**Background**

We sell small consumer electronics through large retail chains, which reopen our prices every year. They want a foldable camera quadcopter for beginners: one that fits a coat pocket or a small bag, films indoors and in calm weather outdoors, and forgives clumsy landings. It is a cheap product. Its cost must be able to fall from year to year, so bought items should be common types with more than one source.

**Goals**

- Take 1080p video, with the view steered in flight from level to straight down.
- Hold position indoors, where there is no satellite signal.
- Hover for 0.23 h (about 14 minutes) on 24 W from a 3.7 V nominal supply.
- Let the pilot tell nose from tail at dusk.
- Let the user swap the battery without tools and change a broken propeller with one small screwdriver.

**Constraints**

- Volume: 50,000 a year.
- Take-off mass: 164 g. It must in no case reach 250 g, where stricter flying rules begin.
- Folded, with propellers on: at most 165 × 130 × 65 mm.
- Open, over the turning propellers: at most 340 × 320 mm.
- It works with our handset, which controls at 2.4 GHz and receives video at 5 GHz.
- The battery charges from any USB-C supply.
- It stands on flat ground with the camera clear at every angle of view, and takes a landing at 10 g without damage.
- It should survive a fall of 1 m on to a hard floor in any attitude.
- No payload beyond its own camera. Use in rain is not required.

**Design reasoning**

**What the air asks for**

Mass and flight time pull against each other, so I start there. I size hover for 175 g, a little over the 164 g asked. Each of four rotors then lifts 0.43 N. With propellers of about 125 mm that takes 4.2 mN m at 8,100 rpm, or 14 W at the four shafts. Motor and bridge losses and the electronics bring the draw to about 6.5 A, and 6.5 A × 3.7 V = 24 W. A lithium polymer cell of 1,800 mAh holds 6.7 Wh, and 24 W for 0.23 h uses 5.5 Wh. One cell is enough, and it needs no balancing circuit.

**A propeller that fits the bag**

The folded size rules out a one-piece propeller of this size. With a front arm folded back, its motor lies 132 mm behind the nose and 32 mm from the centre line. In 165 × 130 mm that leaves 33 mm behind it and beside it, so even a propeller parked diagonally could be only about 90 mm across. It needs about 1.4 times the shaft power for the same lift, 20 W, and with the same 10 W of losses and electronics that makes 30 W, against 24 allowed. So each propeller gets two hinged blades that spin throws straight. They turn on bosses 6 mm from the axis, with the tips at 62.3 mm.

The motors are size 1503 brushless outrunners of 4,500 rpm/V, driving directly. Geared brushed motors may cost less, but their brushes wear and their gears lie open to grass. At full throttle a rotor turns at 10,500 rpm, takes 7.1 mN m and gives 0.72 N. The voltage just suffices: 2.33 V of back EMF, 0.89 V in winding, bridge and wires, and 0.47 V in pack and contacts make 3.7 V. An emptier cell gives less thrust, but hover takes only 1.8 + 0.5 + 0.2 = 2.5 V. The motor is rated for 7 mN m, and for 10 in short bursts, so full throttle is for climbs and gusts only.

**Two storeys of arms**

Front and rear arms both fold along the body, and in plan they overlap. On one level they would have to lie side by side. The folded width is 115 mm with blades, and another 12 mm arm on each side would make it at least 139 mm, against 130 allowed. I put them on two levels: front arms with their undersides at 35.5 mm above the rear feet, rear arms at 7 mm. A folded rear rotor ends at 28.5 mm, so 7 mm of air remains under the front arm and about 5 mm under the body's shoulder. The rear arms fold first. The price is that all four arms differ, and each needs its own mould.

Each arm turns 118° on a hollow 5.6 mm post. A wave washer, squeezed by 0.25 mm at 80 N/mm, presses the eye down with 20 N. The eye can tip over the ring's inboard edge, 3.45 mm from the pivot, so it holds 69 mN m. On a full cell a front rotor pulls 0.9 N at 70 mm from that edge: 63 mN m. That leaves 6 mN m, but 0.05 mm less squeeze on the washer would take off 14, and the arm would tip. So the tube that presses the washer must be longer, or the washer stiffer, by an amount to be worked out from the tolerances, and its fitted height has to be checked on the first mouldings.

An acetal leaf drops into a notch in the eye. Each notch lies 4.5° past its stop, so the leaf keeps pressing the arm on the stop, with an estimated 16 mN m. The motor's reaction is at most 10. But acetal relaxes under steady load: what remains after months has to be worked out, and the leaf made thicker if that is under 10. Leaving the notch takes about 60 mN m, or 0.75 N at the motor, which is easy by hand.

**Standing with a camera that looks down**

The front covers carry legs 35 mm long; two feet on the body hold the tail. Short feet under the rear arms would also do, but they would send the tail's landing load through two more hinges. The aircraft stands almost level, about 0.3° nose down. The camera head turns about an axis 16.2 mm above the datum of the rear feet and clears the ground by about 3.8 mm at its worst angle. With the mass over the middle of the rotors, the front legs carry a quarter of the weight, so a 10 g landing of 181 g puts 2.2 N on each. I design for 3 N.

A 2 g servo lies inside the head, with its output pressed into the left cheek, so the head turns round its own servo without a linkage. The head weighs about 7 g, with its centre about 5 mm from the axis: 0.3 mN m, against 5 rated. Camera flex and servo lead leave through the hollow trunnion on the other side.

**Body, battery and boards**

The battery slides in from the tail through a tunnel over the belly floor. Its case holds the cell, a charger and a USB-C socket, so a spare can charge while the other flies. A moulded latch catches on a rib in the floor, with 1 mm of overlap. Two blade contacts rated at 20 A carry about 16 A at full throttle and 18 A at most.

A deck over the battery carries the 34 × 60 mm flight board, with a three-phase bridge for each motor and a barometer covered by foam. The video board lies in the belly pod behind a grille. A camera looking down through the belly measures drift; a satellite receiver would be useless indoors. Green lights under the front arms, red ones under the rear and two headlights are to show the heading.

Three motor wires and two light wires run inside each arm and rise beside the pivot collar. They keep 10 mm of slack for the fold.

**Fifty thousand sets of plastic**

At this volume every rigid plastic piece is injection moulded. Shells, arms and covers are ABS, with main walls mostly from 1.0 to 1.7 mm and draft on deep faces. Hubs and blades are PA6, which bends in a knock where a stiffer plastic would chip. Lenses are PC. The two foam pads are die cut. That makes 27 different moulds, a heavy tooling bill for a cheap product. Motors, servo, cameras, cell, connectors and 54 screws are bought.

**Building and opening it**

The lower body is the base. The Wi-Fi antenna is stuck in first, then come the fascia with its headlights, the belly pod with video board and camera head, the belly camera, contacts and deck. Detent leaves, arms and washers drop in from above. Motor wires are soldered to the flight board before it is screwed down. The upper shell closes everything with four screws, driven up through the pivot posts. Hubs, blades and battery come last.

A blade comes off with one screw. An arm needs the shell opened and three wires unsoldered, so that is a job for a repair desk.

**The check**

- 164 g: missed. I estimate about 181 g, because of the moulded walls. It stays below 250 g on that estimate; to be weighed. Thinner walls would weaken it for the fall, so would you accept slightly over 181 g and 25 W?
- 24 W in hover: missed by about 1 W at 181 g, since 24 × (181/175)^1.5 = 25 W.
- 0.23 h: to be tested. At 25 W it takes 5.8 of 6.7 Wh.
- Folded size: met, at about 145 × 115 × 58 mm with blades laid in, against 165 × 130 × 65.
- Open size: met, at 305 × 281 mm against 340 × 320.
- View from level to straight down: met, 90°. The camera module gives 1080p.
- Position hold indoors, filming outdoors in calm weather, and both radio links: to be tested.
- Nose told from tail at dusk: not shown. Green and red lights differ, but they face down, so a pilot looking from level or above may not see them, and the headlights show only from ahead. If tests confirm that, the lenses must reach round the arms' sides.
- Battery without tools, propeller with one screwdriver: met. A finger frees the latch, and one screw holds each blade.
- Charging from any USB-C supply: met. Two 5.1 kΩ resistors at the socket call up the 5 V, and the charger reads there what the supply offers. It draws 1.5 A where that is offered and otherwise 0.5 A, since a fixed 1.5 A could overload a weak supply by 1 A. At 0.5 A the 1.8 Ah take 3.6 h, and about 4 h with the slow end of the charge.
- Camera clear when standing: met, by about 3.7 mm at the worst angle, once the front arms have sagged 0.1 mm under the weight.
- Landing at 10 g: to be tested. I estimate 0.47 mm of give for each newton at the motor, so 3 N gives 1.4 mm, and above about 1 N the arm also tips on its wave washer. The washer lies flat after another 0.15 mm, 7.4 mm from the ring's edge, which makes 1.5 mm at the leg, 73 mm from that edge. Of these 2.9 mm the camera head, a little nearer the rear feet, sinks 2.7 mm, so about 1 mm of air remains. Legs of 32 mm would be about 1.9 mm too short for that.
- Fall of 1 m in any attitude: I expect a miss. A direct hit on a motor can break the shallow arm root, which is only 6 mm high before its raised back. The roots, and the openings in the body that they swing in, must be deeper, by an amount to be settled in drop tests, and the roots will weigh more.
- Common bought types: missed for the servo, whose long flatted output is special, and for the motor, whose bell needs special holes for the hub and the blade screws. The camera head and left cheek must fit a stock servo with its short output, and the hub a stock motor's bell. How the short output reaches the cheek, and what the blade screws hold in instead of the bell, has to be worked out.
- Cost: not costed, so its yearly fall is open too. Before release the 27 moulds and the bought items, each from two sources, have to be priced. If tooling weighs too much, pieces must be merged or share moulds.

One more safeguard: if the firmware hung and nothing else could stop the motors, the blades could cut whoever reaches for the battery. So the flight board has a stop circuit that works without it. A resistor holds the bridges off unless the power latch is set and a watchdog chip gets its pulse from the control loop. A second press on the power button clears the latch. If the pulse fails for 0.1 s, the watchdog switches the bridges off and restarts the firmware with the motors stopped. Only pulling the battery isolates them.

The model that follows does not contain the deeper arm roots, the firmer squeeze on the wave washers or the fit for a stock servo and motor yet. It can't be released until the arm roots and their openings, the wave washers' squeeze, camera head, left cheek and hub are put right.

design.py (build123d, millimetres) builds the pieces and their assembly, and ends with product, the parts list, where each made piece names the folder of its shop programs. Its other words: bodies: what moves as one, the first standing still; joins: how the copies of a body hold; joints: a tree, each at 0 in the pose drawn; after: joints that move first; holds_by: the pair that keeps a setting, or hand, or load; lifted: off the floor for this move; stops: copies that meet at the end of a range; cables: drawn only; order: each copy with the way it comes from, and how far; show: about six seconds of the product at work; comes_out: pulls right out; bends: pressed aside as the other moves; limbs: a latch, tab or flap that bends as part of its piece; yearly: how many are made in a year; spec: the ratings, loads, sizes and flows of such a product; drives: what moves each axis; tools: tool points with their payload; balances: it walks, flies, swims or balances. Part 1 of 3:

FILE: design.py
"""Folding camera quadcopter. The nose points to -y and the aircraft's left side is +x."""

import math
from collections import namedtuple
from functools import cache

from build123d import *


# ---------------------------------------------------------------- mouldings
HULL_WALL, WALL, THIN, RIB = 1.35, 1.2, 1.0, 1.15  # lower body, shells, small mouldings, ribs
DRAFT, DEEP_DRAFT = 0.7, 0.55  # walls; ribs and bores
SLOPE, DEEP_SLOPE = math.tan(math.radians(DRAFT)), math.tan(math.radians(DEEP_DRAFT))
SMALL_PILOT, SMALL_CLEAR, SMALL_HEAD, SMALL_BOSS = 1.1, 1.6, 2.9, 3.2  # for 1.4 mm thread-forming screws
SMALL_DEEP = 4.6  # pilot for a 1.4 x 5 screw
SHELL_PILOT, SHELL_CLEAR, SHELL_HEAD, SHELL_BOSS = 1.35, 1.9, 3.5, 4.0  # for 1.7 mm thread-forming screws

# ---------------------------------------------------------------- body
HULL, BULKHEAD, BULKHEAD_DISH, TAPER_Y, TAIL_HALF, TAIL = 21, -52, 1.1, 31, 20.6, 56.2
BELLY, WAIST, WAIST_HALF, WAIST_EDGE, STEP_Y = 7.2, 12.4, 17.7, 14.8, -0.4
FLOOR, WAIST_FLOOR = BELLY + HULL_WALL, WAIST + HULL_WALL
SEAM_FRONT, SEAM_SIDE, SEAM_REAR, SEAM_STEP, FASCIA_Y = 39.8, 20.5, 18.7, -13.7, -64.5
SEAM = [(-95, SEAM_FRONT), (SEAM_STEP - 0.4, SEAM_FRONT), (SEAM_STEP + 0.4, SEAM_SIDE), (15.6, SEAM_SIDE), (15.9, SEAM_REAR), (70, SEAM_REAR)]
# y, half width, underside, lower edge, eave, hip, ridge
NOSE_ROWS = [(-88, 30.2, 37.2, 38.6, 43.2, 45.2, 46.2), (-76, 30.8, 35.8, 37.5, 45.3, 49.2, 50.8), (-64, 31.2, 34.4, 37.2, 47.4, 51.8, 53.6),
             (-50, 31.2, 33.5, 38.1, 49.6, 54, 56), (-34, 31.2, 33.3, 38.3, 52.4, 55.8, 57.5), (-18, 31.2, 33.3, 38.3, 53.8, 56.6, 58), (-2, 31.2, 33.3, 38.3, 53.8, 56.6, 57.8)]
NOSE_PLAN = [(0, -85, 120), (14.3, -84, 1.5), (33, -72.8), (33, -24.9), (17, -12, 4), (9, -7, 6)]
CHIN_EDGE = [(16, -75.5), (23.2, -68.7), (29, FASCIA_Y), (36, FASCIA_Y)]
# y, eave, hip, ridge
ROOF_ROWS = [(-27, 52.3, 54.4, 55.8), (30.5, 50.4, 53.2, 55.2), (33, 48.9, 51.4, 53), (58, 45.2, 47.8, 49.2)]
HUMP_HALF, HUMP_END, HUMP_TOP = 19, 42.5, 54.2
CROWN_RISE, CROWN_RUN = 1.4, 4.8  # of the hump
TAIL_LINE = [(58, 22), (54, 40.5, 8), (49, 58)]
BRACKET = [(15, 13.4), (33.2, 24, 3.2), (33.2, 39.5, 2.4), (15, 50.6)]
JAW_LOW, JAW_TOP, JAW_CHAMFER, POCKET_TOP = 11.3, 26.6, 1.2, 47.3
FOOT_X, FOOT_THICK, FOOT_CHAMFER = 19.9, 3.7, 0.6
FOOT_ROWS = [(8, 25.4, 44.8), (FOOT_CHAMFER, 27.1, 41.1)]  # height, front and rear end
VENT_PITCH, VENT_WIDE, FRONT_VENT = 2.7, 1.35, (-44.6, -6.8)  # bars as wide as the slots, so that the mould fills
REAR_VENTS = [(5, 19), (5, 19), (5, 42), (5, 42), (5, 42), (8.2, 38)]  # from the middle outward
GRILLE_FIELD = [(11.9, 5), (11.9, 7.9), (14.6, 7.9), (14.6, 39), (11.9, 42.6), (4.2, 42.6), (4.2, 27.6), (3, 26.4)]
GRILLE_SUNK, GRILLE_OPEN_TO, GRILLE_PAD = 0.45, 35.5, (6.8, 19.6, 24.6)  # behind 35.5, and at the very outside, the slots are blind
NOSE_RIDGE_X, NOSE_RIDGE = 16.7, [(-84, 1.9, 35.7), (-75, 1.9, 35), (-58, 0.9, 34.1)]  # y, half width, crest
NOSE_SCREW, NOSE_SEAT, CHIN_TOP = (12.9, -78.3), 38.7, 38.3
BEZEL = [(14.2, 38.6, 2), (18, 36.4, 4), (30.7, 37.2, 2.2), (30.7, 46, 3), (26.6, 49.2, 4), (20, 48.6, 6), (14.2, 45.9, 2)]
BEZEL_PROUD, LAMP_RECESS, LAMP_OVAL = 0.7, 3.2, (13.4, 9.0)
LAMP_X, LAMP_Z, LAMP_SEAT, LAMP_FLANGE = 23.1, 41.8, -74.4, 5.8  # seat of a 5 mm LED
LAMP_GROOVE_X, LAMP_GROOVE, LAMP_SLOT = 16.5, 2.4, (3.6, 3.1)  # the slot passes a two-way JST SH plug

# ---------------------------------------------------------------- arms
Arm = namedtuple("Arm", "x y z splay length offset ramp skew screw")
FRONT = Arm(x=23.4, y=-32.8, z=35.5, splay=-30, length=80.3, offset=5.8, ramp=29.5, skew=39, screw=14.3)
REAR = Arm(x=24, y=34, z=7, splay=30.5, length=77.8, offset=5.2, ramp=24, skew=28, screw=13.3)
ARM_WIDE, ARM_HIGH, ROOT_STEP, RAMP_RUN, ROOT_CORNER, FOLD = 12, 10.5, 4.5, 5, 3.5, 118
ARM_WALL, ARM_ROOF = 1.7, 1.4  # above the ledge that the cover lies on
EYE, POST, EYE_PLAY, POST_FLOOR, COLLAR = 10, 5.6, 0.2, 1.2, (8, 2.6)  # the collar makes the eye 8.6 long
RING_BORE, RING_FLAT, POST_PROUD, PIVOT_BOSS = 7.9, 3.45, 0.8, 3.4  # thrust ring under the eye; the post's end above the washer
WASHER, WASHER_FREE, WASHER_FITTED = (5.7, 8, 0.15), 0.55, 0.3  # 20 N on the eye, which then bears 70 mN m before it tips
STOP_RIB, STOP_FROM, STOP_DOUBLER = 1.2, 9, (29.6, -58, -44)  # ahead of the open front arm
STOP_LUG, LUG_Z, LUG_LEAD = (13, 7), (33, 42.4), 0.5  # on the shoulder, it backs the foot of that rib: place along the arm and length
HEEL_STOP = (-0.5, 2, 1.4)  # the open rear arm's heel leans on it: from and to, counted from the root's corner, and thick
HEEL_FOOT = [(20.3, 43), (25.4, 43), (20.3, 46.1)]  # below the arm it joins that block to the bracket's wall
WIRE_SLOT, WIRE_SLOT_AT = (2.9, 4.4), (5.5, 62)  # beside the collar, by radius and angle; it passes a two-way JST SH plug
ROOT_RIB, ROOT_GUSSET, ROOT_BACK, WIRE_LANE = 1.4, 11, 0.9, 3.3  # the lane lies outboard of the centre line
NOTCH_LEAD, NOTCH_DEEP, NOTCH_HALF = 4.5, 0.8, 0.95  # each notch lies 4.5 degrees past its stop, so that the leaf presses the arm on it
LEAF_LONG, LEAF_THICK, LEAF_HIGH, LEAF_NOSE, LEAF_PRELOAD = 24, 1.3, 5.8, 1, 0.1  # 16 to 20 mN m on the stop and 60 to leave it
FORK_SPAN, FORK_INSIDE, FORK_RIB, LEAF_SLIDE = 21.5, 14.3, 1.3, 0.1  # the leaf slides 0.1 each way
FORK_THICK, FORK_PILLAR = 2.6, 2.5  # a rear fork; in front only its inner prong is so thick, over this width
BRACE_X, BRACE_Z = 20, (34, 39.7)  # on the shoulder, from each front fork to the ring, 0.3 under the arm
LEAF_BACK = EYE / 2 - NOTCH_DEEP - LEAF_PRELOAD + LEAF_NOSE + LEAF_THICK
POD, POD_PLATE, COVER_GAP, COVER_SEAT, COVER_FLANGE = 20.8, (6.5, 7.6), 0.1, 1.3, 0.7
NECK_SCREW, NECK_SEAT, NECK_HALF, NECK_RIB = 12.5, 6.3, 4.25, 3.2  # the cover's second screw, counted from the motor
LEAD_WINDOW, LEAD_WINDOW_AT, PIP = (2.3, 4.2), (7.4, 160), (1.6, 0.4)  # a pip marks the clockwise arms and blades
LEG_FLARE = (0.7, 1.4)  # wide, high
LEG_LONG, LEG_TOP, LEG_TIP = 35, (4.5, 6.8, 13.2), (3.5, 3.7, 7.8)  # middle beyond the motor, size along and across the arm; a 10 g landing lowers the camera head by 2.7
STRIP_FROM_POD, STRIP_LONG, STRIP_WIDE = 28.4, 22, 2.4
LENS_PINS, LENS_PIN, LIGHT_BOARD, LIGHT_Z, LIGHT_PADS = 21.2, 1.35, (28.2, 6.4, 0.8), 3.4, (-12.8, 1.9)

# ---------------------------------------------------------------- motors and propellers
BELL, BELL_Z, BELL_WEB, SHAFT = 18.6, (3.2, 9.7), 2, 1.5  # heights above the motor's base
BASE, BASE_HIGH, MOTOR_CIRCLE, STATOR, STACK_Z, SLOTS, POLES = 12.6, 2.2, 9, 15, (3.6, 6.6), 9, 12
BEARING, BEARING_Z = (4, 2), (0.6, 5.2)  # 681X
BLADE_PIVOT, BLADE_EYE, BLADE_ROOT, BLADE_PLAY, BLADE_SCREW_HEAD = 6, 7, 2.0, 0.15, 5
HUB_BOSS, HUB_PLATE, HUB_WAIST, HUB_PEG_AT, HUB_PEG = 3.6, 1.2, 4, 3.2, (1.4, 1.2)  # the pegs stand in the bell's drive holes
BLADE_TIP, BLADE_LAND = 56.3, 0.6  # the edges are blunt, so that the mould fills
# distance from the pivot, trailing and leading edge, their heights, thickness, camber
BLADE_ROWS = [(1.8, -2.4, 2.4, 1, 1, 1.6, 0), (5.4, -5, 4, 0.6, 1.1, 1.5, 0.05), (9, -7.5, 5.7, -0.55, 1.3, 1.35, 0.2), (13.5, -8.4, 6.3, -2.5, 1.4, 1.25, 0.4),
              (19, -8, 6, -2.7, 0.7, 1.2, 0.45), (35, -6.2, 5, -2.5, -0.4, 1.1, 0.35), (57.6, -3.9, 3.4, -2.3, -1.2, 1, 0.2)]
BLADE_TONGUE, TONGUE_LOW = [(3.9, -2.4, 0.4), (9.9, -1, 1), (9.9, 1.2, 1), (3.9, 2.6, 0.4)], -0.6  # under the root
BLADE_STEP = 1.8

# ---------------------------------------------------------------- belly pod and camera
KEEL, KEEL_FLAT, KEEL_HALF, KEEL_CHINE, KEEL_END, RECESS_Y, RECESS_HALF = 4.6, 15.7, 17.45, 7, -3.7, -50.5, 13.7
KEEL_SCREWS = [(11, -47.8), (14.7, -27)]
SIDE_SLOT_X, SIDE_SLOT, SIDE_SLOT_PITCH, SIDE_SLOT_FIRST = 11.9, (1.1, 5.2), 8, -43.4
BELLY_LAMP_Y, BELLY_LENS, BELLY_RING, BELLY_PROUD = -33, 7.2, 10.8, 0.7
FLOW_Y, FLOW_BARREL, FLOW_BODY = 1.4, 4.6, (6.5, 3.6)
FLOW_WINDOW = (6.4, -14.2, -2.2)  # over the flow camera's socket
CHEEK_Y, CHEEK_Z, TILT_POSE, TILT_RANGE = -71, 14.8, 3, 90
TILT_AT = (-3.4, 1.4)  # the axis lies ahead of and above the cheeks' middle, so that the chin clears the ground at every tilt
TILT_Y, TILT_Z = CHEEK_Y + TILT_AT[0], CHEEK_Z + TILT_AT[1]
HEAD_HALF, HEAD_LOW, HEAD_TOP, HEAD_FRONT, HEAD_BACK, HEAD_SEAM = 13.2, -11.2, 7, -7.3, 15.7, 3.3  # from the axis
TRUNNION, TRUNNION_BORE, TRUNNION_END, HEAD_TONGUE = 5.6, 3.6, 14.8, 6.4
LENS_AT, LENS_BARREL, CAMERA_BODY, CAMERA_Y = (-4.3, -3.6), 5.6, 6.5, (-4.2, -1.4)
HEAD_SCREWS, HEAD_SEAT = [(-7.6, 3.9), (7, -7.2)], HEAD_SEAM + WALL
SERVO_X, SERVO_Y, SERVO_THICK, SPLINE, SPLINE_FLAT, SPLINE_END = (-1, 11.7), (-3.3, 10.3), 6.3, 3, 1.1, 18.6  # 2 g servo
SERVO_PRESS, CRUSH, CRUSH_RIBS = 0.02, 0.03, (1.5, 9)  # a side, on the output in its socket and on the case between its crush ribs
CHEEK_STEPS = [(20.2, 18.7), (15.2, 19.9), (10.6, 20.9)]  # diameter, outer face
CHEEK_SCREW, CHEEK_SHELF, YOKE_TOP, YOKE_POCKET = (16, -7.3), 2.4, 21, (-6, -5.2)  # the pocket's front and floor

# ---------------------------------------------------------------- battery, deck and boards
PACK_HALF, PACK_Y, PACK_Z, PACK_SPLIT, PACK_PLAY = 16, (-15, 60), (WAIST_FLOOR, 30.45), 20.75, 0.25
PACK_TONGUE = 0.5  # the step along which the case is welded
PACK_FLOOR, PACK_CHAMFER, NAIL_LIP = 1.3, 1, (20, 1.2, 1)  # the lip on the tail: wide, thick, high
RAIL_X, NOSE_GUIDE = 14.3, [(16.05, -10.5), (17.6, -10.5), (18.4, -1.5), (16.9, -1.5), (16.05, -7)]  # the guides centre the pack before its contacts meet
CELL, CELL_Y, CELL_Z = (29, 48, 13), 31, PACK_Z[0] + PACK_FLOOR
CELL_PAD, BAROMETER_FOAM = (24, 40, 2, 2), (8, 8, 1, 5)  # wide, long, corner, thick; both foams are squeezed 30%
LATCH_HALF, LATCH_PAD_HALF, LATCH_ROOT, LATCH_Z, LATCH_THICK, PAD_Y = 6, 8.5, 27.3, 9.9, (2.1, 1.6), 48.9  # frees at about 4 N on the pad
CATCH_Y, CATCH_TOP, CATCH_DEEP, CATCH_PLAY, LATCH_RISER, PAD_THICK = 46, 9.7, 1, 0.25, 51, 1.5
GUSSET_X, GUSSET_LONG, FLOOR_DRAFT = 3.6, 6, 0.3  # the floor over the latch rises 0.3 toward the tail
CHARGE_BOARD, CHARGE_AT, CHARGE_PINS, CHARGE_PIN, CHARGE_REST = (29.2, 19, 1.0), (-4, 16.35), (11.8, -6.8), 1.75, 8.6
CHARGE_LAMP, PEEPHOLE, PIN_PLAY = (7.6, 8.2), 1.5, 0.25
SOCKET, SOCKET_Y, USB_Y, USB_MOUTH = (11, 6, 4.4), -6.4, 1.4, 9.3  # USB-C shell, 8.94 x 3.26
USB_LONG, USB_SUNK = 6.8, 0.2  # the shell, and its mouth behind the case's side: a USB-C plug seats before its grip meets the case
CELL_PADS = {"plus": (1.2, 7.3), "minus": (-7.5, 7), "heat": (-3.8, 7.4), "heat return": (-1.6, 7.4)}
BLADE_PITCH, CONTACT_BODY, CONTACT_Y = 5, (13, 4, 10), -17.4
DECK_Z, DECK_HALF, DECK_Y, DECK_POSTS = 30.7, 17.3, (-19, 52.4), [(18, -8), (17.75, 50.2)]  # a post beside each of the flight board's screws
DECK_POST = (3, 3.6)  # oval, to stand between the battery and the wall
FLIGHT_BOARD, FLIGHT_AT, FLIGHT_HOLES = (34, 60, 1.0), (20, 36.15), (14, 27)
MOTOR_PADS, MOTOR_PAD_PITCH, LIGHT_SOCKETS, LAMP_SOCKETS = (12.2, 8.6), 2.9, (14, 20.5), (8, -27)
PHASE_COLOURS = ("red", "black", "white")  # of a motor's wires, from the foremost pad aft
SUPPLY_PADS, LINK_SOCKET, SWITCH_AT, BAROMETER_AT, RADIO_PAD = (2.5, -26.5), (0, -20.5), (0, -8), (0, -5.5), (0, 28)
VIDEO_BOARD, VIDEO_AT, VIDEO_HOLES = (25, 39, 0.8), (-25.5, 9.1), [(9.55, -16), (-9.55, 16)]
VIDEO_LINK, SERVO_SOCKET, CAMERA_SOCKET, FLOW_SOCKET, WIFI_PAD = (8.6, -8.5), (-9, -3.6), (-9, -13.1), (0, 16.2), (10.6, 0.8)
BUTTON, BUTTON_SEAT, BUTTON_TOP, BUTTON_TRAVEL, SWITCH_SIZE = 9, 53.4, 56.2, 0.3, (5.1, 1.5, 2.4)
WIFI_PATCH, WIFI_Z = (16, 7, 0.2), 26
WHIP, WHIP_BENDS = 0.6, [(0, 11), (-8.5, 11), (-19, 16)]  # a quarter wave at 2.4 GHz, 11 to 16 above the board, under the hump
BUTTON_FLOAT = 0.4  # between its flange and the shell, so that the shell never holds the switch down
BUTTON_STEM, BUTTON_STOP = 2.3, 0.55  # the keeper's tube stops the button 0.25 after the switch has closed
KEEPER_Z, KEEPER_SCREW, KEEPER_TUBE, KEEPER_LOW = 50.4, 8.3, 4.6, 45.5
BOARD_HOLE, PLUG_HIGH = 1.7, 6.2  # JST SH, mated


# ================================================================ sketches and features
Disc = namedtuple("Disc", "u v d")
CUT, KEEP = Mode.SUBTRACT, Mode.INTERSECT


def spot(axis, at, u, v):
    """A sketch's point (u, v) on the plane square to an axis."""
    return Vector(*{"x": (at, u, v), "y": (u, at, v), "z": (u, v, at)}[axis])


def rect(u0, u1, v0, v1, r=0):
    return [(u0, v0, r), (u1, v0, r), (u1, v1, r), (u0, v1, r)]


def centred(u, v, wide, long, r=0):
    return rect(u - wide / 2, u + wide / 2, v - long / 2, v + long / 2, r)


def slot(u, v0, v1, wide):
    return rect(u - wide / 2, u + wide / 2, v0, v1, wide / 2)


def flipped(shape):
    return Disc(-shape.u, shape.v, shape.d) if isinstance(shape, Disc) else [(-c[0], *c[1:]) for c in reversed(shape)]


def both(*shapes):
    """Each shape and its mirror image."""
    return [*shapes, *map(flipped, shapes)]


def symmetric(half):
    return [*half, *flipped([c for c in half if c[0]])]


def polar(radius, angle):
    return radius * math.cos(math.radians(angle)), radius * math.sin(math.radians(angle))


def turned(corners, angle, about=(0, 0)):
    """Corners turned about the origin and then moved to a point."""
    c, s = polar(1, angle)
    return [(about[0] + p[0] * c - p[1] * s, about[1] + p[0] * s + p[1] * c, *p[2:]) for p in corners]


def sketch(shape, axis, at, inset=0.0):
    """The face of a disc, or of corners (u, v, radius), drawn in by inset all round."""
    if isinstance(shape, Disc):
        return Face(Wire.make_circle(shape.d / 2 - inset, Plane(spot(axis, at, shape.u, shape.v), z_dir=spot(axis, 1, 0, 0))))
    if sum(a[0] * b[1] - b[0] * a[1] for a, b in zip(shape, [*shape[1:], shape[0]])) < 0:
        shape = shape[::-1]
    flat, bends = [Vector(*c[:2]) for c in shape], []
    for k, corner in enumerate(shape):
        a, b = (flat[k] - flat[k - 1]).normalized(), (flat[(k + 1) % len(flat)] - flat[k]).normalized()
        turn = math.atan2(a.cross(b).Z, a.dot(b))
        inward = Vector(-a.Y - b.Y, a.X + b.X).normalized()
        tip = flat[k] + inward * (inset / math.cos(turn / 2))
        r = max(corner[2] - math.copysign(1, turn) * inset, 0.25) if corner[2:] and corner[2] else 0
        run, bulge = r * math.tan(abs(turn) / 2), math.copysign(r / math.cos(turn / 2) - r, turn)
        bends.append([spot(axis, at, p.X, p.Y) for p in (tip - a * run, tip + inward * bulge, tip + b * run)])
    edges = []
    for here, after in zip(bends, [*bends[1:], bends[0]]):
        if (here[0] - here[2]).length > 1e-6:
            edges.append(Edge.make_three_point_arc(*here))
        if (here[2] - after[0]).length > 1e-6:
            edges.append(Edge.make_line(here[2], after[0]))
    return Face(Wire(edges))


def pad(shapes, start, end, draft=0.0, axis="z", inset=0.0, mode=Mode.ADD):
    """Extrudes the shapes along an axis; they narrow from start to end by the draft."""
    way = spot(axis, end - start, 0, 0).normalized()
    faces = [sketch(s, axis, start, inset) for s in shapes]
    return extrude([f if f.normal_at().dot(way) > 0 else -f for f in faces], abs(end - start), taper=draft, mode=mode)


def pocket(shapes, start, end, draft=0.0, axis="z", inset=0.0):
    return pad(shapes, start, end, draft, axis, inset, CUT)


def tiers(shape, levels, axis="z", mode=Mode.ADD):
    """A ruled loft of one shape through levels (place, inset)."""
    return loft([sketch(shape, axis, at, inset) for at, inset in levels], ruled=True, mode=mode)


def pilots(places, d, mouth, depth, axis="z"):
    """Holes with a lead-in; depth is counted along the axis from the mouth."""
    way = math.copysign(1, depth)
    pocket([Disc(*p, d) for p in places], mouth, mouth + depth, axis=axis)
    pocket([Disc(*p, d + 0.5) for p in places], mouth, mouth + way * 0.3, 42, axis)


def pairs(*places):
    return [(side * u, v) for u, v in places for side in (1, -1)]


# ================================================================ the skin of the body
def hull_plan(front):
    return symmetric([(RECESS_HALF - 1.4, front + BULKHEAD_DISH), (RECESS_HALF + 0.6, front), (HULL, front, 1.6), (HULL, TAPER_Y), (TAIL_HALF, TAIL, 3)])


@cache
def nose_skin(inset, lean):
    """Shoulders and hood. lean: 1 for the lower body's draft, -1 for the upper shell's, 0 for the fascia."""
    def row(y, half, under, edge, eave, hip, ridge):
        side = lambda z: half + lean * 1.3 * SLOPE * (z - SEAM_FRONT)
        return sketch(symmetric([(half - 7, under, 8), (side(edge), edge, 1.8), (side(eave), eave, 1.8), (half - 10, hip, 12), (0, ridge, 70)]), "y", y, inset)

    with BuildPart() as nose:
        loft([row(*r) for r in NOSE_ROWS])
        for side in (1, -1) if lean >= 0 and not inset else ():
            x = side * NOSE_RIDGE_X
            loft([sketch([(x - half, crest + 1.5), (x, crest - 0.15, 0.4), (x + half, crest + 1.5)], "y", y) for y, half, crest in NOSE_RIDGE], ruled=True)
        start, end = (30, 62) if lean < 0 else (62, 30)
        pad([symmetric(NOSE_PLAN)], start, end, DRAFT * abs(lean), inset=inset - abs(lean * (start - SEAM_FRONT)) * SLOPE, mode=KEEP)
    return nose.part


@cache
def under_waist(inset):
    """The room under the forward floor, where the belly pod sits."""
    with BuildPart() as room:
        pad([symmetric([(2 * HULL - WAIST_HALF, 0), (2 * HULL - WAIST_HALF, 2 * WAIST_EDGE - WAIST), (WAIST_HALF, WAIST)])], -60, 5, axis="y", inset=-inset)
        pad([[(-58, 1), (STEP_Y + 0.3, 1), (STEP_Y - 0.3, 25), (-58, 25)]], -30, 30, axis="x", inset=-inset, mode=KEEP)
    return room.part


@cache
def lower_skin(inset):
    waist, nose = under_waist(inset), nose_skin(inset, 1)
    with BuildPart() as skin:
        pad([hull_plan(BULKHEAD)], 42, BELLY + inset, DRAFT, inset=inset - (42 - SEAM_SIDE) * SLOPE)
        add(waist, mode=CUT)
        tiers(symmetric(BRACKET), [(BELLY + inset, inset + JAW_CHAMFER), (BELLY + 1.4 + inset / 2, inset + 10.1 * SLOPE), (SEAM_REAR + 1, inset - SLOPE)])
        add(nose)
    return skin.part


@cache
def upper_skin(inset):
    nose = nose_skin(inset, -1)
    roof = [sketch(symmetric([(HULL + 4, 10), (HULL + 4, 2 * eave - hip), (HULL - 5, hip, 8), (0, ridge, 60)]), "y", y, inset) for y, eave, hip, ridge in ROOF_ROWS]
    with BuildPart() as skin:
        pad([hull_plan(-25)], 16, 60, DRAFT, inset=inset - (SEAM_SIDE - 16) * SLOPE)
        loft(roof, ruled=True, mode=KEEP)
        pad([[(-40, 10), (TAIL_LINE[0][0], 10), *TAIL_LINE, (-40, 58)]], -30, 30, axis="x", inset=inset, mode=KEEP)
        tiers(rect(-HUMP_HALF, HUMP_HALF, 22, HUMP_END, 5), [(46, inset), (HUMP_TOP - 1.6 - inset / 2, inset + 0.3), (HUMP_TOP - inset, inset + 1.6),
                                                           (HUMP_TOP + CROWN_RISE - inset, inset / 4 + CROWN_RUN)])
        tiers(symmetric(BRACKET), [(SEAM_REAR - 1, inset - SLOPE), (JAW_TOP - 1.4 - inset / 2, inset + 7 * SLOPE), (JAW_TOP - inset, inset + JAW_CHAMFER)])
        add(nose)
    return skin.part


def below_seam():
    return [*SEAM, (70, -10), (-95, -10)]


def ahead_of_chin():
    return symmetric([(36, -95), *CHIN_EDGE[::-1]])


def chin_opening():
    return symmetric([*CHIN_EDGE[:3], (CHIN_EDGE[2][0] + 0.5, -60)])


def arm_sweep(arm):
    """The opening through which a left arm swings; its two straight sides are the stops."""
    hand, inner, outer = math.copysign(1, arm.splay), arm.offset - ARM_WIDE / 2, arm.offset + ARM_WIDE / 2
    corners = [(1, outer), (28, outer), polar(32, -FOLD / 2), *turned([(28, inner), (1, inner)], -FOLD)]
    return turned([(s, hand * t) for s, t in corners], arm.splay, (arm.x, arm.y))


def heel(arm):
    """The back face of an arm's root, from its outer corner to the eye."""
    return (ROOT_CORNER, arm.offset + ARM_WIDE / 2), polar(EYE / 2 - 0.3, 125)


def heel_stop():
    """The block behind the open rear left arm's heel."""
    (start, end, thick), (corner, foot) = HEEL_STOP, heel(REAR)
    along = math.degrees(math.atan2(foot[1] - corner[1], foot[0] - corner[0]))
    return turned(turned(rect(start, end, -thick, 0), along, corner), REAR.splay, REAR[:2])


def fork_braces():
    """The ribs that tie the left front forks to the ring between them."""
    near, far, tail = FORK_SPAN / 2, FORK_SPAN / 2 + FORK_RIB, FORK_SPAN / 2 + FORK_THICK
    brace = [(0, RING_FLAT), (FORK_RIB, RING_FLAT), (FORK_RIB, tail), (0, tail), (0, far), (-1, far), (-1, near), (0, near)]
    return [[(BRACE_X + x, FRONT.y + end * y) for x, y in brace] for end in (1, -1)]


def collar_top(arm):
    return arm.z + ARM_HIGH + COLLAR[1]


def post_top(arm):
    return collar_top(arm) + WASHER_FITTED + POST_PROUD


def pivot_seat(arm):
    return post_top(arm) - POST_FLOOR


def battery_mouth():
    return rect(-PACK_HALF - PACK_PLAY, PACK_HALF + PACK_PLAY, TAIL - 2.5, TAIL + 6)


def flow_notch():
    return rect(-FLOW_BODY[0] / 2 - 0.1, FLOW_BODY[0] / 2 + 0.1, -6, 3)


def foot_cores():
    return both(centred(FOOT_X, 34, 1.1, 11))


def latch_pad():
    return symmetric([(0, PAD_Y - 1.3, 7.5), (7.4, PAD_Y + 3.2), (LATCH_PAD_HALF, PAD_Y + 3.2), (LATCH_PAD_HALF, TAIL)])


def button_y():
    return FLIGHT_AT[0] + SWITCH_AT[1]


def keeper_screws(y=0.0):
    return [(0, y + end * KEEPER_SCREW) for end in (1, -1)]


def latch_notch():
    return [(u, v + 5 * (v == TAIL), *r) for u, v, *r in latch_pad()]


# ================================================================ body mouldings
def pivot_posts(arm, ground):
    """A pair of posts, each in the ring that its arm's eye lies on."""
    seat, top = arm.z + ROOT_STEP, post_top(arm)
    with BuildPart() as posts:
        stand = lambda shape, high: pad(both(shape), ground, high, DEEP_DRAFT, inset=-(seat - ground) * DEEP_SLOPE)
        stand(Disc(arm.x, arm.y, EYE), seat)
        pocket(both(Disc(arm.x, arm.y, RING_BORE)), seat, ground, DEEP_DRAFT)
        stand(Disc(arm.x, arm.y, POST), top - 0.3)
        pad(both(Disc(arm.x, arm.y, POST)), top - 0.3, top, 40, inset=(top - 0.3 - seat) * DEEP_SLOPE)
        stand(turned([(0, 0), *[polar(4.4, a) for a in (125, 150, 210, 235)]], 0, arm[:2]), seat)
        pocket(both(rect(arm.x - EYE, arm.x - RING_FLAT, arm.y - EYE, arm.y + EYE)), seat, ground, DEEP_DRAFT)
    return posts.part


def stop_lugs():
    """A lug behind each front stop rib of the upper shell, with a lead-in."""
    (at, long), (ground, top), back = STOP_LUG, LUG_Z, FRONT.offset + ARM_WIDE / 2 + STOP_RIB
    beside_arm = lambda *sides: both(turned(rect(*sides), FRONT.splay, FRONT[:2]))
    with BuildPart() as lugs:
        pad(beside_arm(at, at + FORK_RIB, -back - long, -back), ground, top, DEEP_DRAFT, inset=-(SEAM_FRONT - ground) * DEEP_SLOPE)
        pocket(beside_arm(STOP_FROM, at + long, -back - LUG_LEAD, -back + STOP_RIB), top, top - LUG_LEAD, 45)
        add(lower_skin(WALL / 2), mode=KEEP)
    return lugs.part


def make_lower_body():
    outside, room, waist = lower_skin(0), lower_skin(HULL_WALL), under_waist(WALL / 2)
    pivots = [pivot_posts(FRONT, FRONT.z - 3) & lower_skin(WALL / 2), pivot_posts(REAR, FLOOR - 0.2)]
    field, vents = symmetric(GRILLE_FIELD), [(k * VENT_PITCH, *REAR_VENTS[abs(k)]) for k in range(-5, 6)]
    with BuildPart() as posts:  # for the deck, the battery's nose, the detent leaves and the open rear arms
        stand = lambda shapes, top: pad(shapes, FLOOR - 0.2, top, DEEP_DRAFT, inset=-(top - FLOOR) * DEEP_SLOPE)
        stand(both(*[centred(x, y, *DECK_POST, 1.3) for x, y in DECK_POSTS]), DECK_Z)
        for (x, y), flank, seam in zip(DECK_POSTS, (HULL, TAIL_HALF), (SEAM_SIDE, SEAM_REAR)):
            stand(both(rect(x, flank - 0.8, y - RIB / 2, y + RIB / 2)), seam - 0.2)
        pad(both(NOSE_GUIDE), WAIST_FLOOR - 0.2, SEAM_SIDE - 0.2, DEEP_DRAFT)
        for arm in (FRONT, REAR):  # slotted ribs in front; closed forks at the rear, where the battery leaves no room behind the leaf
            seat, middle, fork = arm.z + ROOT_STEP, arm.x - LEAF_BACK + LEAF_THICK / 2 + 0.09, LEAF_THICK + 0.3
            inside, thick = (FORK_INSIDE, FORK_RIB) if arm is FRONT else (middle - fork / 2 - 1.3, FORK_THICK)
            stand(both(*[rect(inside, middle + fork / 2 + 1.3, arm.y + end * FORK_SPAN / 2, arm.y + end * (FORK_SPAN / 2 + thick)) for end in (1, -1)]), seat + LEAF_HIGH)
            if arm is FRONT:  # a pillar behind each of the leaf's ridges, clear of the wall that shows
                stand(both(*[rect(inside, inside + FORK_PILLAR, arm.y + end * FORK_SPAN / 2, arm.y + end * (FORK_SPAN / 2 + FORK_THICK)) for end in (1, -1)]), seat + LEAF_HIGH)
            pocket(both(centred(middle, arm.y, fork, LEAF_LONG + 0.5)), seat + LEAF_HIGH, seat, DEEP_DRAFT)
        pad(both(*fork_braces()), *BRACE_Z, DEEP_DRAFT, inset=-(FRONT.z + ROOT_STEP + LEAF_HIGH - 0.2 - BRACE_Z[0]) * DEEP_SLOPE)
        pad(both(heel_stop()), FLOOR - 0.2, REAR.z + ROOT_STEP + LEAF_HIGH, DEEP_DRAFT, inset=-(ROOT_STEP * SLOPE + (REAR.z + ROOT_STEP - FLOOR) * DEEP_SLOPE))
        pad(both(HEEL_FOOT), FLOOR - 0.2, JAW_LOW, DEEP_DRAFT)
        add(waist, mode=CUT)
    with BuildPart() as body:
        add(outside)
        add(room, mode=CUT)
        pad([below_seam()], -40, 40, axis="x", mode=KEEP)
        pocket([ahead_of_chin()], 42, 30, DRAFT, inset=-0.15)
        pocket(both(arm_sweep(REAR)), 22, JAW_LOW, DRAFT, inset=-(22 - JAW_LOW) * SLOPE)
        # battery mouth, latch notch, rails and catch
        pocket([battery_mouth()], 22, WAIST_FLOOR, DRAFT, inset=-0.1)
        pocket([latch_notch()], 15, 6, DRAFT, inset=-0.35)
        pad(both(rect(RAIL_X, RAIL_X + HULL_WALL + 0.15, STEP_Y + 0.6, TAIL - 0.7), rect(RAIL_X + 0.5, PACK_HALF + 1, DECK_POSTS[1][1] - 0.7, DECK_POSTS[1][1] + 0.7)),
            FLOOR - 0.2, WAIST_FLOOR, DRAFT)
        pad([rect(-LATCH_HALF - 1, LATCH_HALF + 1, CATCH_Y, CATCH_Y + HULL_WALL)], FLOOR - 0.2, CATCH_TOP)
        # feet, cored from inside
        (top, *upper), (low, *lower) = FOOT_ROWS
        for x in (FOOT_X, -FOOT_X):
            loft([sketch(rect(x - FOOT_THICK / 2 + drawn_in, x + FOOT_THICK / 2 - drawn_in, *ends, 1), "z", z, inset)
                  for ends, z, drawn_in, inset in ((upper, top, 0, 0), (lower, low, 0.2, 0), (lower, 0, 0.2, FOOT_CHAMFER))], ruled=True)
        pocket(foot_cores(), FLOOR + 0.1, 3, DRAFT)
        # rear grille, in its sunk field
        pad([field], FLOOR - 0.2, FLOOR + 0.8, inset=-0.7)
        pocket([rect(-13, 13, FLOW_Y + 2, GRILLE_FIELD[0][1])], FLOOR + 1, FLOOR)
        pocket([field], BELLY, BELLY + GRILLE_SUNK)
        pad([rect(-GRILLE_PAD[0] / 2, GRILLE_PAD[0] / 2, *GRILLE_PAD[1:])], BELLY + GRILLE_SUNK, BELLY + 0.15)
        pocket([rect(x - VENT_WIDE / 2, x + VENT_WIDE / 2, start, end) for x, start, end in vents], BELLY, BELLY + 0.8)
        pocket([rect(x - VENT_WIDE / 2, x + VENT_WIDE / 2, start, min(end, GRILLE_OPEN_TO)) for x, start, end in vents[1:-1]], BELLY, FLOOR + 1)
        # seat of the downward camera, and the window through which its flex is plugged in
        nest = FLOW_BODY[0] + 0.2
        pocket([flow_notch()], 15, FLOOR, DRAFT, inset=-0.08)
        pad([rect(-FLOW_BODY[0] / 2, FLOW_BODY[0] / 2, FLOW_Y - nest / 2, 2)], BELLY, FLOOR)
        pocket([Disc(0, FLOW_Y, FLOW_BARREL + 0.2)], 6, FLOOR + 0.1)
        pocket([rect(-FLOW_WINDOW[0], *FLOW_WINDOW, 1)], WAIST - 1, WAIST_FLOOR + 0.1)
        # cable window and screw holes of the belly pod, pocket of the contact block
        pocket([rect(-11.6, 11.6, -44.5, -22.5, 2)], WAIST - 1, WAIST_FLOOR + 0.1)
        pocket([Disc(*p, SMALL_CLEAR) for p in pairs(*KEEL_SCREWS)], WAIST - 1, WAIST_FLOOR + 0.1)
        wide, thick, high = CONTACT_BODY
        pad(both(rect(wide / 2 - 0.7, wide / 2 + 1.7, CONTACT_Y - thick / 2 - 1.7, PACK_Y[0] - 0.1)), WAIST_FLOOR - 0.2, WAIST_FLOOR + 7, DRAFT)
        pocket([centred(0, CONTACT_Y - 0.6, wide + 0.4, thick - 0.8)], WAIST_FLOOR + 7, WAIST_FLOOR, DRAFT)
        pocket([centred(0, CONTACT_Y + 1.5, wide - 1.8, 3)], WAIST_FLOOR + 7, WAIST_FLOOR, DRAFT)
        add(posts.part)
        add(stop_lugs())
        pilots(pairs(*DECK_POSTS), SMALL_PILOT, DECK_Z, -SMALL_DEEP)
        # hollow pivot posts
        for arm, pair in zip((FRONT, REAR), pivots):
            add(pair)
            pocket(both(Disc(arm.x, arm.y, SHELL_HEAD - 0.1)), arm.z - 3, pivot_seat(arm), DEEP_DRAFT, inset=-(pivot_seat(arm) - arm.z + 3) * DEEP_SLOPE)
            pocket(both(Disc(arm.x, arm.y, SHELL_CLEAR)), pivot_seat(arm), post_top(arm))
        # ears that the fascia is screwed to
        x, y = NOSE_SCREW
        pad(both(Disc(x, y, SHELL_BOSS), rect(x - 0.75, x + 0.75, y, y + 7)), NOSE_SEAT, NOSE_SEAT + 4.6, DRAFT)
        pad(both(rect(x - 0.8, x + 0.8, CHIN_EDGE[0][1] + 0.4, y + 7.05)), 36.2, NOSE_SEAT)
        pilots(pairs(NOSE_SCREW), SHELL_PILOT, NOSE_SEAT, 5)
    return body.part


def make_upper_shell():
    outside, room, within = upper_skin(0), upper_skin(WALL), upper_skin(WALL / 2)
    with BuildPart() as inner:
        hang = lambda shapes, roof, low: pad(shapes, roof, low, DEEP_DRAFT, inset=-(roof - low) * DEEP_SLOPE)
        for arm, roof in ((FRONT, 58), (REAR, JAW_TOP)):
            # a rib that holds the leaf down, a tube that presses the wave washer, and in it the boss that is screwed to the post
            press, finger = collar_top(arm) + WASHER_FITTED, arm.z + ARM_HIGH + 0.2
            hang(both(rect(arm.x - LEAF_BACK + 0.3, arm.x - WASHER[0] / 2 - 0.5, arm.y - RIB / 2, arm.y + RIB / 2)), 58, finger)
            pocket(both(Disc(arm.x, arm.y, COLLAR[0] + 0.6)), finger, press)
            hang(both(Disc(arm.x, arm.y, WASHER[1])), roof, press)
            pocket(both(Disc(arm.x, arm.y, WASHER[0])), press, roof, DEEP_DRAFT)
            hang(both(Disc(arm.x, arm.y, PIVOT_BOSS)), roof, post_top(arm))
        pad([Disc(0, button_y(), BUTTON + 3)], 58, BUTTON_SEAT)
        hang([Disc(*p, SMALL_BOSS) for p in keeper_screws(button_y())], 58, KEEPER_Z)
        # ribs at the seam's step, which takes the push of a front arm on its stop
        hang(both(rect(HULL - 5, HULL, SEAM_STEP + 0.55, SEAM_STEP + 0.55 + RIB)), 58, DECK_Z + 2)
        hang(both(rect(HULL - 2, HULL - 2 + RIB, SEAM_STEP - 3.3, SEAM_STEP + 1)), 58, SEAM_FRONT)
        add(within, mode=KEEP)
    with BuildPart() as stops:  # a face for each open front arm to lean on, and a thicker wall round it
        edge = FRONT.offset + ARM_WIDE / 2
        pad(both(turned(rect(STOP_FROM, 20, -edge - STOP_RIB, -edge + 0.1), FRONT.splay, FRONT[:2]), rect(STOP_DOUBLER[0], 33, *STOP_DOUBLER[1:])), SEAM_FRONT, 58, -DEEP_DRAFT)
        add(within, mode=KEEP)
    with BuildPart() as shell:
        add(outside)
        add(room, mode=CUT)
        add(stops.part)
        pocket([below_seam()], -40, 40, axis="x")
        pocket([rect(-40, 40, -95, FASCIA_Y)], 38, 60, DRAFT, inset=-0.3)
        pocket(both(arm_sweep(FRONT)), FRONT.z, POCKET_TOP, DRAFT, inset=-0.02)
        pocket([battery_mouth()], 16, DECK_Z, DRAFT, inset=-0.15)
        add(inner.part)
        for arm in (FRONT, REAR):
            pilots(pairs(arm[:2]), SHELL_PILOT, post_top(arm), 4.4)
        pocket([Disc(0, button_y(), BUTTON + 0.3)], BUTTON_SEAT, 60)
        pilots(keeper_screws(button_y()), SMALL_PILOT, KEEPER_Z, 3.4)
    return shell.part


def bezel_face(depth):
    """All that lies behind the left bezel's slanted face, taken depth further back."""
    (x0, y0, _), (x1, y1) = NOSE_PLAN[1:3]
    line = lambda x: y0 + (y1 - y0) * (x - x0) / (x1 - x0) - BEZEL_PROUD + depth
    return [(10, line(10)), (36, line(36)), (36, -60), (10, -60)]


@cache
def bezels(inset):
    with BuildPart() as frames:
        pad(both(BEZEL), FASCIA_Y + 2, -90, DRAFT, "y", inset - 0.1)
        pad(both(bezel_face(1.2 * inset)), 30, 55, mode=KEEP)
    return frames.part


@cache
def lamp_recesses(grow):
    with BuildPart() as recesses:
        for side in (1, -1):
            with BuildSketch(Plane.XZ.offset(90)):
                with Locations((side * (LAMP_X - 0.4), LAMP_Z + 0.5)):
                    Ellipse(LAMP_OVAL[0] / 2 + 0.4 + grow, LAMP_OVAL[1] / 2 + 0.4 + grow)
            with BuildSketch(Plane.XZ.offset(68)):
                with Locations((side * (LAMP_X - 0.4), LAMP_Z + 0.3)):
                    Ellipse(LAMP_OVAL[0] / 2 - 0.7 + grow, LAMP_OVAL[1] / 2 - 0.7 + grow)
            loft(ruled=True)
        pad(both(Disc(LAMP_GROOVE_X, LAMP_Z + 0.4, LAMP_GROOVE)), -90, -76, DRAFT, "y", -grow - 0.1)
        pocket(both(bezel_face(LAMP_RECESS + 1.2 * grow)), 30, 55)
    return recesses.part


@cache
def fascia_skin(inset):
    nose, frames = nose_skin(inset, 0), bezels(inset)
    with BuildPart() as skin:
        add(nose)
        pad([[(-90, 44.6), (-75, 30.6), (-60, 30.6), (-60, 60), (-90, 60)]], -40, 40, axis="x", inset=inset, mode=KEEP)
        add(frames)
    return skin.part


def make_fascia():
    outside, room, within = fascia_skin(0), fascia_skin(WALL), fascia_skin(WALL / 2)
    recesses, cups = lamp_recesses(0), lamp_recesses(WALL)
    x, y = NOSE_SCREW
    with BuildPart() as inner:
        add(cups)
        pad(both(Disc(LAMP_X, LAMP_Z, LAMP_FLANGE + 2.3)), -82, LAMP_SEAT + WALL, DRAFT, "y")
        pad(both(rect(x - 2.9, x + 2.9, 34, NOSE_SEAT + 0.08)), -86, CHIN_EDGE[0][1], DEEP_DRAFT, "y")
        add(within, mode=KEEP)
    with BuildPart() as fascia:
        add(outside)
        add(room, mode=CUT)
        add(inner.part)
        add(recesses, mode=CUT)
        pocket([rect(-40, 40, FASCIA_Y, 0)], 25, 65)
        pocket([chin_opening()], 25, CHIN_TOP)
        pocket(both(Disc(LAMP_X, LAMP_Z, LAMP_FLANGE + 0.1)), -84, LAMP_SEAT, DEEP_DRAFT, "y", inset=-0.05)
        pocket(both(centred(LAMP_X, LAMP_Z, *LAMP_SLOT, 0.3)), LAMP_SEAT, -72, axis="y")
        pocket(both(Disc(x, y, SHELL_HEAD)), 34, NOSE_SEAT - WALL)
        pocket(both(Disc(x, y, SHELL_CLEAR)), NOSE_SEAT - WALL, NOSE_SEAT + 0.2)
    return fascia.part


def make_deck():
    top, (board_y, board_z) = DECK_Z + THIN, FLIGHT_AT
    bosses = pairs((FLIGHT_HOLES[0], board_y - FLIGHT_HOLES[1]), (FLIGHT_HOLES[0], board_y + FLIGHT_HOLES[1]))
    with BuildPart() as deck:
        pad([rect(-DECK_HALF, DECK_HALF, *DECK_Y, 1.5), *both(*[rect(10, x + DECK_POST[0] / 2, y - 2.2, y + 2.2, 1.2) for x, y in DECK_POSTS])], DECK_Z, top)
        pocket([rect(-11, 11, -13, 10, 3), rect(-11, 11, 24, 46, 3)], DECK_Z, top)
        pad(both(rect(PACK_HALF + PACK_PLAY, DECK_HALF, 16, 47.5)), DECK_Z, DECK_Z - 2.8)
        pad([centred(0, CONTACT_Y - 0.6, CONTACT_BODY[0] - 2, RIB + 0.2)], DECK_Z, WAIST_FLOOR + CONTACT_BODY[2], DRAFT)
        pad([Disc(*p, SMALL_BOSS + 0.3) for p in bosses], top, board_z, DRAFT)
        pilots(bosses, SMALL_PILOT, board_z, -SMALL_DEEP)
        pocket([Disc(*p, SMALL_CLEAR) for p in pairs(*DECK_POSTS)], DECK_Z, top)
    return deck.part


def make_power_button():
    flange = BUTTON_SEAT - BUTTON_FLOAT
    high, reach = BUTTON_TOP - flange, flange - FLIGHT_AT[1] - FLIGHT_BOARD[2] - SWITCH_SIZE[2]
    with BuildPart() as button:
        pad([Disc(0, 0, BUTTON)], 0, high, 1.5)
        fillet(button.edges().sort_by(Axis.Z)[-1], 0.6)
        pad([Disc(0, 0, BUTTON + 2.2)], -THIN, 0)
        pocket([Disc(0, 0, BUTTON - 2.2)], -THIN, high - WALL, 1.5)
        pad([Disc(0, 0, BUTTON_STEM)], high - WALL, -reach, DRAFT)
    return button.part


def make_button_keeper():
    """Holds the button in the shell, guides its stem, and passes a hard press to the shell instead of the board."""
    stop, low = BUTTON_TOP - WALL - BUTTON_STOP - KEEPER_Z, KEEPER_LOW - KEEPER_Z
    with BuildPart() as keeper:
        pad([slot(0, -KEEPER_SCREW - 2.2, KEEPER_SCREW + 2.2, KEEPER_TUBE + 1)], 0, -WALL)
        pad([Disc(0, 0, KEEPER_TUBE + 0.1)], 0, stop, DRAFT)
        pad([Disc(0, 0, KEEPER_TUBE)], -WALL, low, DRAFT)
        pocket([Disc(0, 0, BUTTON_STEM + 0.25)], stop, low, DRAFT)
        pocket([Disc(*p, SMALL_CLEAR) for p in keeper_screws()], 0, -WALL)
    return keeper.part


# ================================================================ belly pod and camera
def keel_section():
    return symmetric([(KEEL_FLAT, KEEL), (KEEL_HALF, KEEL_CHINE), (KEEL_HALF + 18 * SLOPE, KEEL_CHINE + 18)])


def keel_top():
    """The belly pod's upper edge, from the tail forward."""
    shelf = CHEEK_Z + CHEEK_SHELF
    return [(STEP_Y + 3, WAIST), (BULKHEAD - 0.3, WAIST), (BULKHEAD - 0.7, YOKE_TOP), (CHEEK_Y + 6, YOKE_TOP), (CHEEK_Y + 5.7, shelf), (CHEEK_Y - 12, shelf)]


def camera_recess():
    return rect(-RECESS_HALF, RECESS_HALF, -90, RECESS_Y)


def yoke_channel():
    return rect(RECESS_HALF + THIN, KEEL_HALF - THIN, CHEEK_Y, RECESS_Y + 3)

@cache
def keel_room():
    """The inside of the belly pod: the board's bay, the hollow yoke arms and the trunnions' slots"""
    sill, half = BELLY - 0.1, TRUNNION / 2 + 0.1
    with BuildPart() as room:
        pad([keel_section()], RECESS_Y, 12, axis="y", inset=WALL)
        pad([[(RECESS_Y + WALL + 0.2, 0), (KEEL_END - KEEL - 1.5, 0), (KEEL_END + sill - KEEL - 1.5, sill), (12, sill), (12, 25), (RECESS_Y + WALL - 0.15, 25)]], -20, 20, axis="x", mode=KEEP)
        pad(both(yoke_channel()), YOKE_TOP, KEEL_CHINE + 1, DEEP_DRAFT)
        pad(both(rect(RECESS_HALF + THIN, 20, CHEEK_Y + YOKE_POCKET[0] - 0.05, CHEEK_Y + 5.5)), YOKE_TOP, CHEEK_Z + YOKE_POCKET[1], DEEP_DRAFT)
        pad([[(TILT_Y - half, TILT_Z - half, half - 0.05), (TILT_Y + half, TILT_Z - half, half - 0.05), (TILT_Y + half + 0.2, 25), (TILT_Y - half - 0.2, 25)]],
            -TRUNNION_END - 0.1, TRUNNION_END + 0.1, axis="x")
    return room.part


def make_belly_pod():
    floor, shelf, room = KEEL + WALL, CHEEK_Z + CHEEK_SHELF, keel_room()
    yoke = [(-8.8, 10), (-8.6, -2.5), (-6.4, -6.2), (-3, -8.4), (3, -8.4)]  # inside the cheek
    side = [*turned(yoke, 0, (CHEEK_Y, CHEEK_Z)), (CHEEK_Y + 7, KEEL + 1.2), (RECESS_Y - 1.5, KEEL - 0.05),
            (RECESS_Y - 1.5, 0), (KEEL_END - KEEL, 0), (STEP_Y - 0.4, KEEL + STEP_Y - 0.4 - KEEL_END), (STEP_Y - 0.2, 25)]
    video = [(x, VIDEO_AT[0] + y) for x, y in VIDEO_HOLES]
    screw_x, screw_y = CHEEK_SCREW[0], CHEEK_Y + CHEEK_SCREW[1]
    with BuildPart() as pod:
        pad([keel_section()], -85, 3, axis="y")
        pad([side], -20, 20, axis="x", mode=KEEP)
        pocket([[*keel_top(), (CHEEK_Y - 12, 30), (STEP_Y + 3, 30)]], -20, 20, axis="x")
        pocket([camera_recess()], KEEL - 1, 25, DEEP_DRAFT)
        add(room, mode=CUT)
        pilots(pairs((screw_x, screw_y)), SMALL_PILOT, shelf, -SMALL_DEEP)
        # grille, side slots and the ring of the belly light
        pocket([slot((k - 2.5) * VENT_PITCH, *FRONT_VENT, VENT_WIDE) for k in range(6)], KEEL - 1, floor + 0.1)
        pocket(both(*[slot(SIDE_SLOT_X, y, y + SIDE_SLOT[1], SIDE_SLOT[0]) for k in range(4) for y in [SIDE_SLOT_FIRST + k * SIDE_SLOT_PITCH]]), KEEL - 1, floor + 0.1)
        pad([Disc(0, BELLY_LAMP_Y, BELLY_RING + 1.8), *both(Disc(6.3, BELLY_LAMP_Y, 3))], KEEL, floor)
        pad([Disc(0, BELLY_LAMP_Y, BELLY_RING)], KEEL, KEEL - BELLY_PROUD, 25)
        pocket([Disc(0, BELLY_LAMP_Y, BELLY_LENS + 0.2)], KEEL - 1, floor)
        # bosses for the body's screws and the video board
        pad([Disc(*p, SMALL_BOSS + 0.2) for p in pairs(*KEEL_SCREWS)], floor - 0.1, WAIST, DRAFT)
        pad(both(rect(KEEL_SCREWS[1][0], KEEL_HALF - 0.7, KEEL_SCREWS[1][1] - 1.7, KEEL_SCREWS[1][1] + 1.7)), KEEL_CHINE, WAIST, DRAFT)
        pad(both(rect(KEEL_SCREWS[1][0], KEEL_FLAT, KEEL_SCREWS[1][1] - 1.7, KEEL_SCREWS[1][1] + 1.7)), floor - 0.1, KEEL_CHINE, DRAFT, inset=-0.05)
        pilots(pairs(*KEEL_SCREWS), SMALL_PILOT, WAIST, -SMALL_DEEP)
        pad([Disc(*p, SMALL_BOSS + 0.1) for p in video] + [Disc(-x, y, 2.1) for x, y in video], floor - 0.1, VIDEO_AT[1], DRAFT)
        pilots(video, SMALL_PILOT, VIDEO_AT[1], -3.7)
    return pod.part


def make_belly_lens():
    top = VIDEO_AT[1] - KEEL - WALL
    with BuildPart() as lens:
        pad([Disc(0, 0, BELLY_LENS)], 0, -WALL - BELLY_PROUD - 0.1, 1)
        pad([Disc(0, 0, BELLY_LENS + 1.8)], 0, top, 1)
        pocket([Disc(0, 0, BELLY_LENS - 0.6)], top, THIN, 1)
        pocket([Disc(0, 0, BELLY_LENS - 2.2)], THIN, -0.7, 1)
    return lens.part


@cache
def cheek_skin(inset):
    with BuildPart() as skin:
        for d, face in CHEEK_STEPS:
            pad([Disc(0, 0, d)], RECESS_HALF - 0.1 - inset, face - inset, 1, "x", inset)
        if not inset:
            fillet([e for d, face in CHEEK_STEPS for e in skin.edges().filter_by(GeomType.CIRCLE) if abs(e.center().X - face) < 0.01 and abs(e.radius - d / 2) < 0.3], 0.45)
    return skin.part


def yoke_gap():
    return [(2.6, -12), (13, -12), (13, YOKE_TOP - CHEEK_Z + 0.2), (2.6, YOKE_TOP - CHEEK_Z + 0.2)]


def cheek(keyed):
    """The left cheek, about its middle; keyed: with the socket that the servo's output is pressed into."""
    outside, room, within = cheek_skin(0), cheek_skin(THIN), cheek_skin(THIN / 2)
    inner_face, (x, y) = RECESS_HALF - 0.1, CHEEK_SCREW
    with BuildPart() as inner:
        # the screw's seat, and the cap over the trunnion
        pad([rect(y - 2.5, y + 2.5, CHEEK_SHELF - 0.07, 12), rect(y, TILT_AT[0] + 2.2, TILT_AT[1] + 1.9, TILT_AT[1] + TRUNNION / 2 + 1.4)], 21, inner_face, DEEP_DRAFT, "x")
        pocket([Disc(*TILT_AT, TRUNNION + 0.2)], inner_face, TRUNNION_END + 0.3, axis="x")
        if keyed:
            pad([Disc(*TILT_AT, SPLINE + 2.1)], 21, TRUNNION_END + 0.3, DRAFT, "x")
        add(within, mode=KEEP)
    with BuildPart() as cap:
        add(outside)
        add(room, mode=CUT)
        pocket([yoke_gap()], inner_face - 1, CHEEK_STEPS[0][1] - THIN, DRAFT, "x")
        add(inner.part)
        if keyed:
            pocket([turned(spline_section(-SERVO_PRESS), 0, TILT_AT)], TRUNNION_END, SPLINE_END + 0.3, axis="x")
        pocket([Disc(x, y, SMALL_HEAD)], 12, CHEEK_SHELF + THIN, DRAFT, inset=-0.05)
        pocket([Disc(x, y, SMALL_CLEAR)], CHEEK_SHELF - 0.3, CHEEK_SHELF + THIN)
    return cap.part


def spline_section(play=0.0):
    """The servo's output: round, with one flat."""
    r = SPLINE / 2 + play
    return [(-r, -r, r), (r, -r, r), (r, SPLINE_FLAT + play), (-r, SPLINE_FLAT + play)]


def make_left_cheek():
    return cheek(True)


def make_right_cheek():
    with BuildPart() as cap:
        mirror(cheek(False), Plane.YZ)
    return cap.part


def head_section():
    return symmetric([(HEAD_HALF, HEAD_LOW, 4.8), (HEAD_HALF, HEAD_TOP, 4.4)])


@cache
def head_skin(inset, way):
    """The head's front (way -1) or back (1) half, which reaches the axis."""
    front, back = HEAD_FRONT + 1.4 * inset, HEAD_BACK - inset
    levels = [(HEAD_SEAM + inset, 0.03), (front + 4.2, 0.15), (front + 0.5, 1.35), (front, 1.8)] if way < 0 else [(-inset, 0), (back - 1.2, 0.15), (back, 1)]
    with BuildPart() as skin:
        tiers(head_section(), [(y, inset + drawn_in) for y, drawn_in in levels], "y")
    return skin.part


@cache
def ahead_of_seam():
    """The front half's side of the seam, which steps forward to the axis behind each cheek."""
    with BuildPart() as room:
        pad([rect(-40, 40, -40, 40)], HEAD_SEAM, -40, axis="y")
        pocket(both(centred(HEAD_HALF + 3, 0, 9.4, HEAD_TONGUE + 0.3)), HEAD_SEAM, 0, 3, "y")
    return room.part


def trunnion_halves(way):
    """Half of each hollow trunnion, on one side of the axis."""
    with BuildPart() as halves:
        for side in (1, -1):
            pad([Disc(0, 0, TRUNNION)], side * (HEAD_HALF - 0.6), side * TRUNNION_END, axis="x")
        pad([rect(-20, 20, -5, 5)], 0, way * 5, axis="y", mode=KEEP)
    return halves.part


def servo_section(play):
    return rect(SERVO_X[0] - play, SERVO_X[1] + play, -SERVO_THICK / 2 - play, SERVO_THICK / 2 + play)


def make_camera_front():
    outside, room, within, trunnions, ahead = head_skin(0, -1), head_skin(WALL, -1), head_skin(WALL / 2, -1), trunnion_halves(-1), ahead_of_seam()
    with BuildPart() as inner:
        pad([slot(x, z - 1.75 - 3 * (z < 0), z + 1.75 + 3 * (z > 0), SMALL_BOSS + 0.3) for x, z in HEAD_SCREWS], HEAD_FRONT, HEAD_SEAM, DRAFT, "y")
        pad([centred(*LENS_AT, CAMERA_BODY + 2.4, CAMERA_BODY + 2.4, 1)], HEAD_FRONT, CAMERA_Y[0] + 1.6, DRAFT, "y")
        pad([centred(7, 0, RIB + 0.2, SERVO_THICK)], HEAD_FRONT, SERVO_Y[0], DRAFT, "y")
        pad([rect(-20, 20, -20, 20)], HEAD_SEAM, HEAD_FRONT + 0.8, axis="y", mode=KEEP)
        add(within, mode=KEEP)
    with BuildPart() as front:
        add(outside)
        add(room, mode=CUT)
        add(ahead, mode=KEEP)
        add(inner.part)
        add(trunnions)
        pocket([Disc(0, 0, TRUNNION_BORE)], -16, 16, axis="x")
        pocket([servo_section(0.15)], 0, SERVO_Y[0], axis="y")
        pocket([head_section()], HEAD_FRONT, HEAD_FRONT + 0.4, 30, "y", inset=2.4)
        pocket([centred(*LENS_AT, CAMERA_BODY + 0.2, CAMERA_BODY + 0.2)], CAMERA_Y[0] + 2, CAMERA_Y[0], axis="y")
        pocket([Disc(*LENS_AT, LENS_BARREL + 0.2)], CAMERA_Y[0], HEAD_FRONT, axis="y")
        pilots(HEAD_SCREWS, SMALL_PILOT, HEAD_SEAM, -SMALL_DEEP, "y")
    return front.part
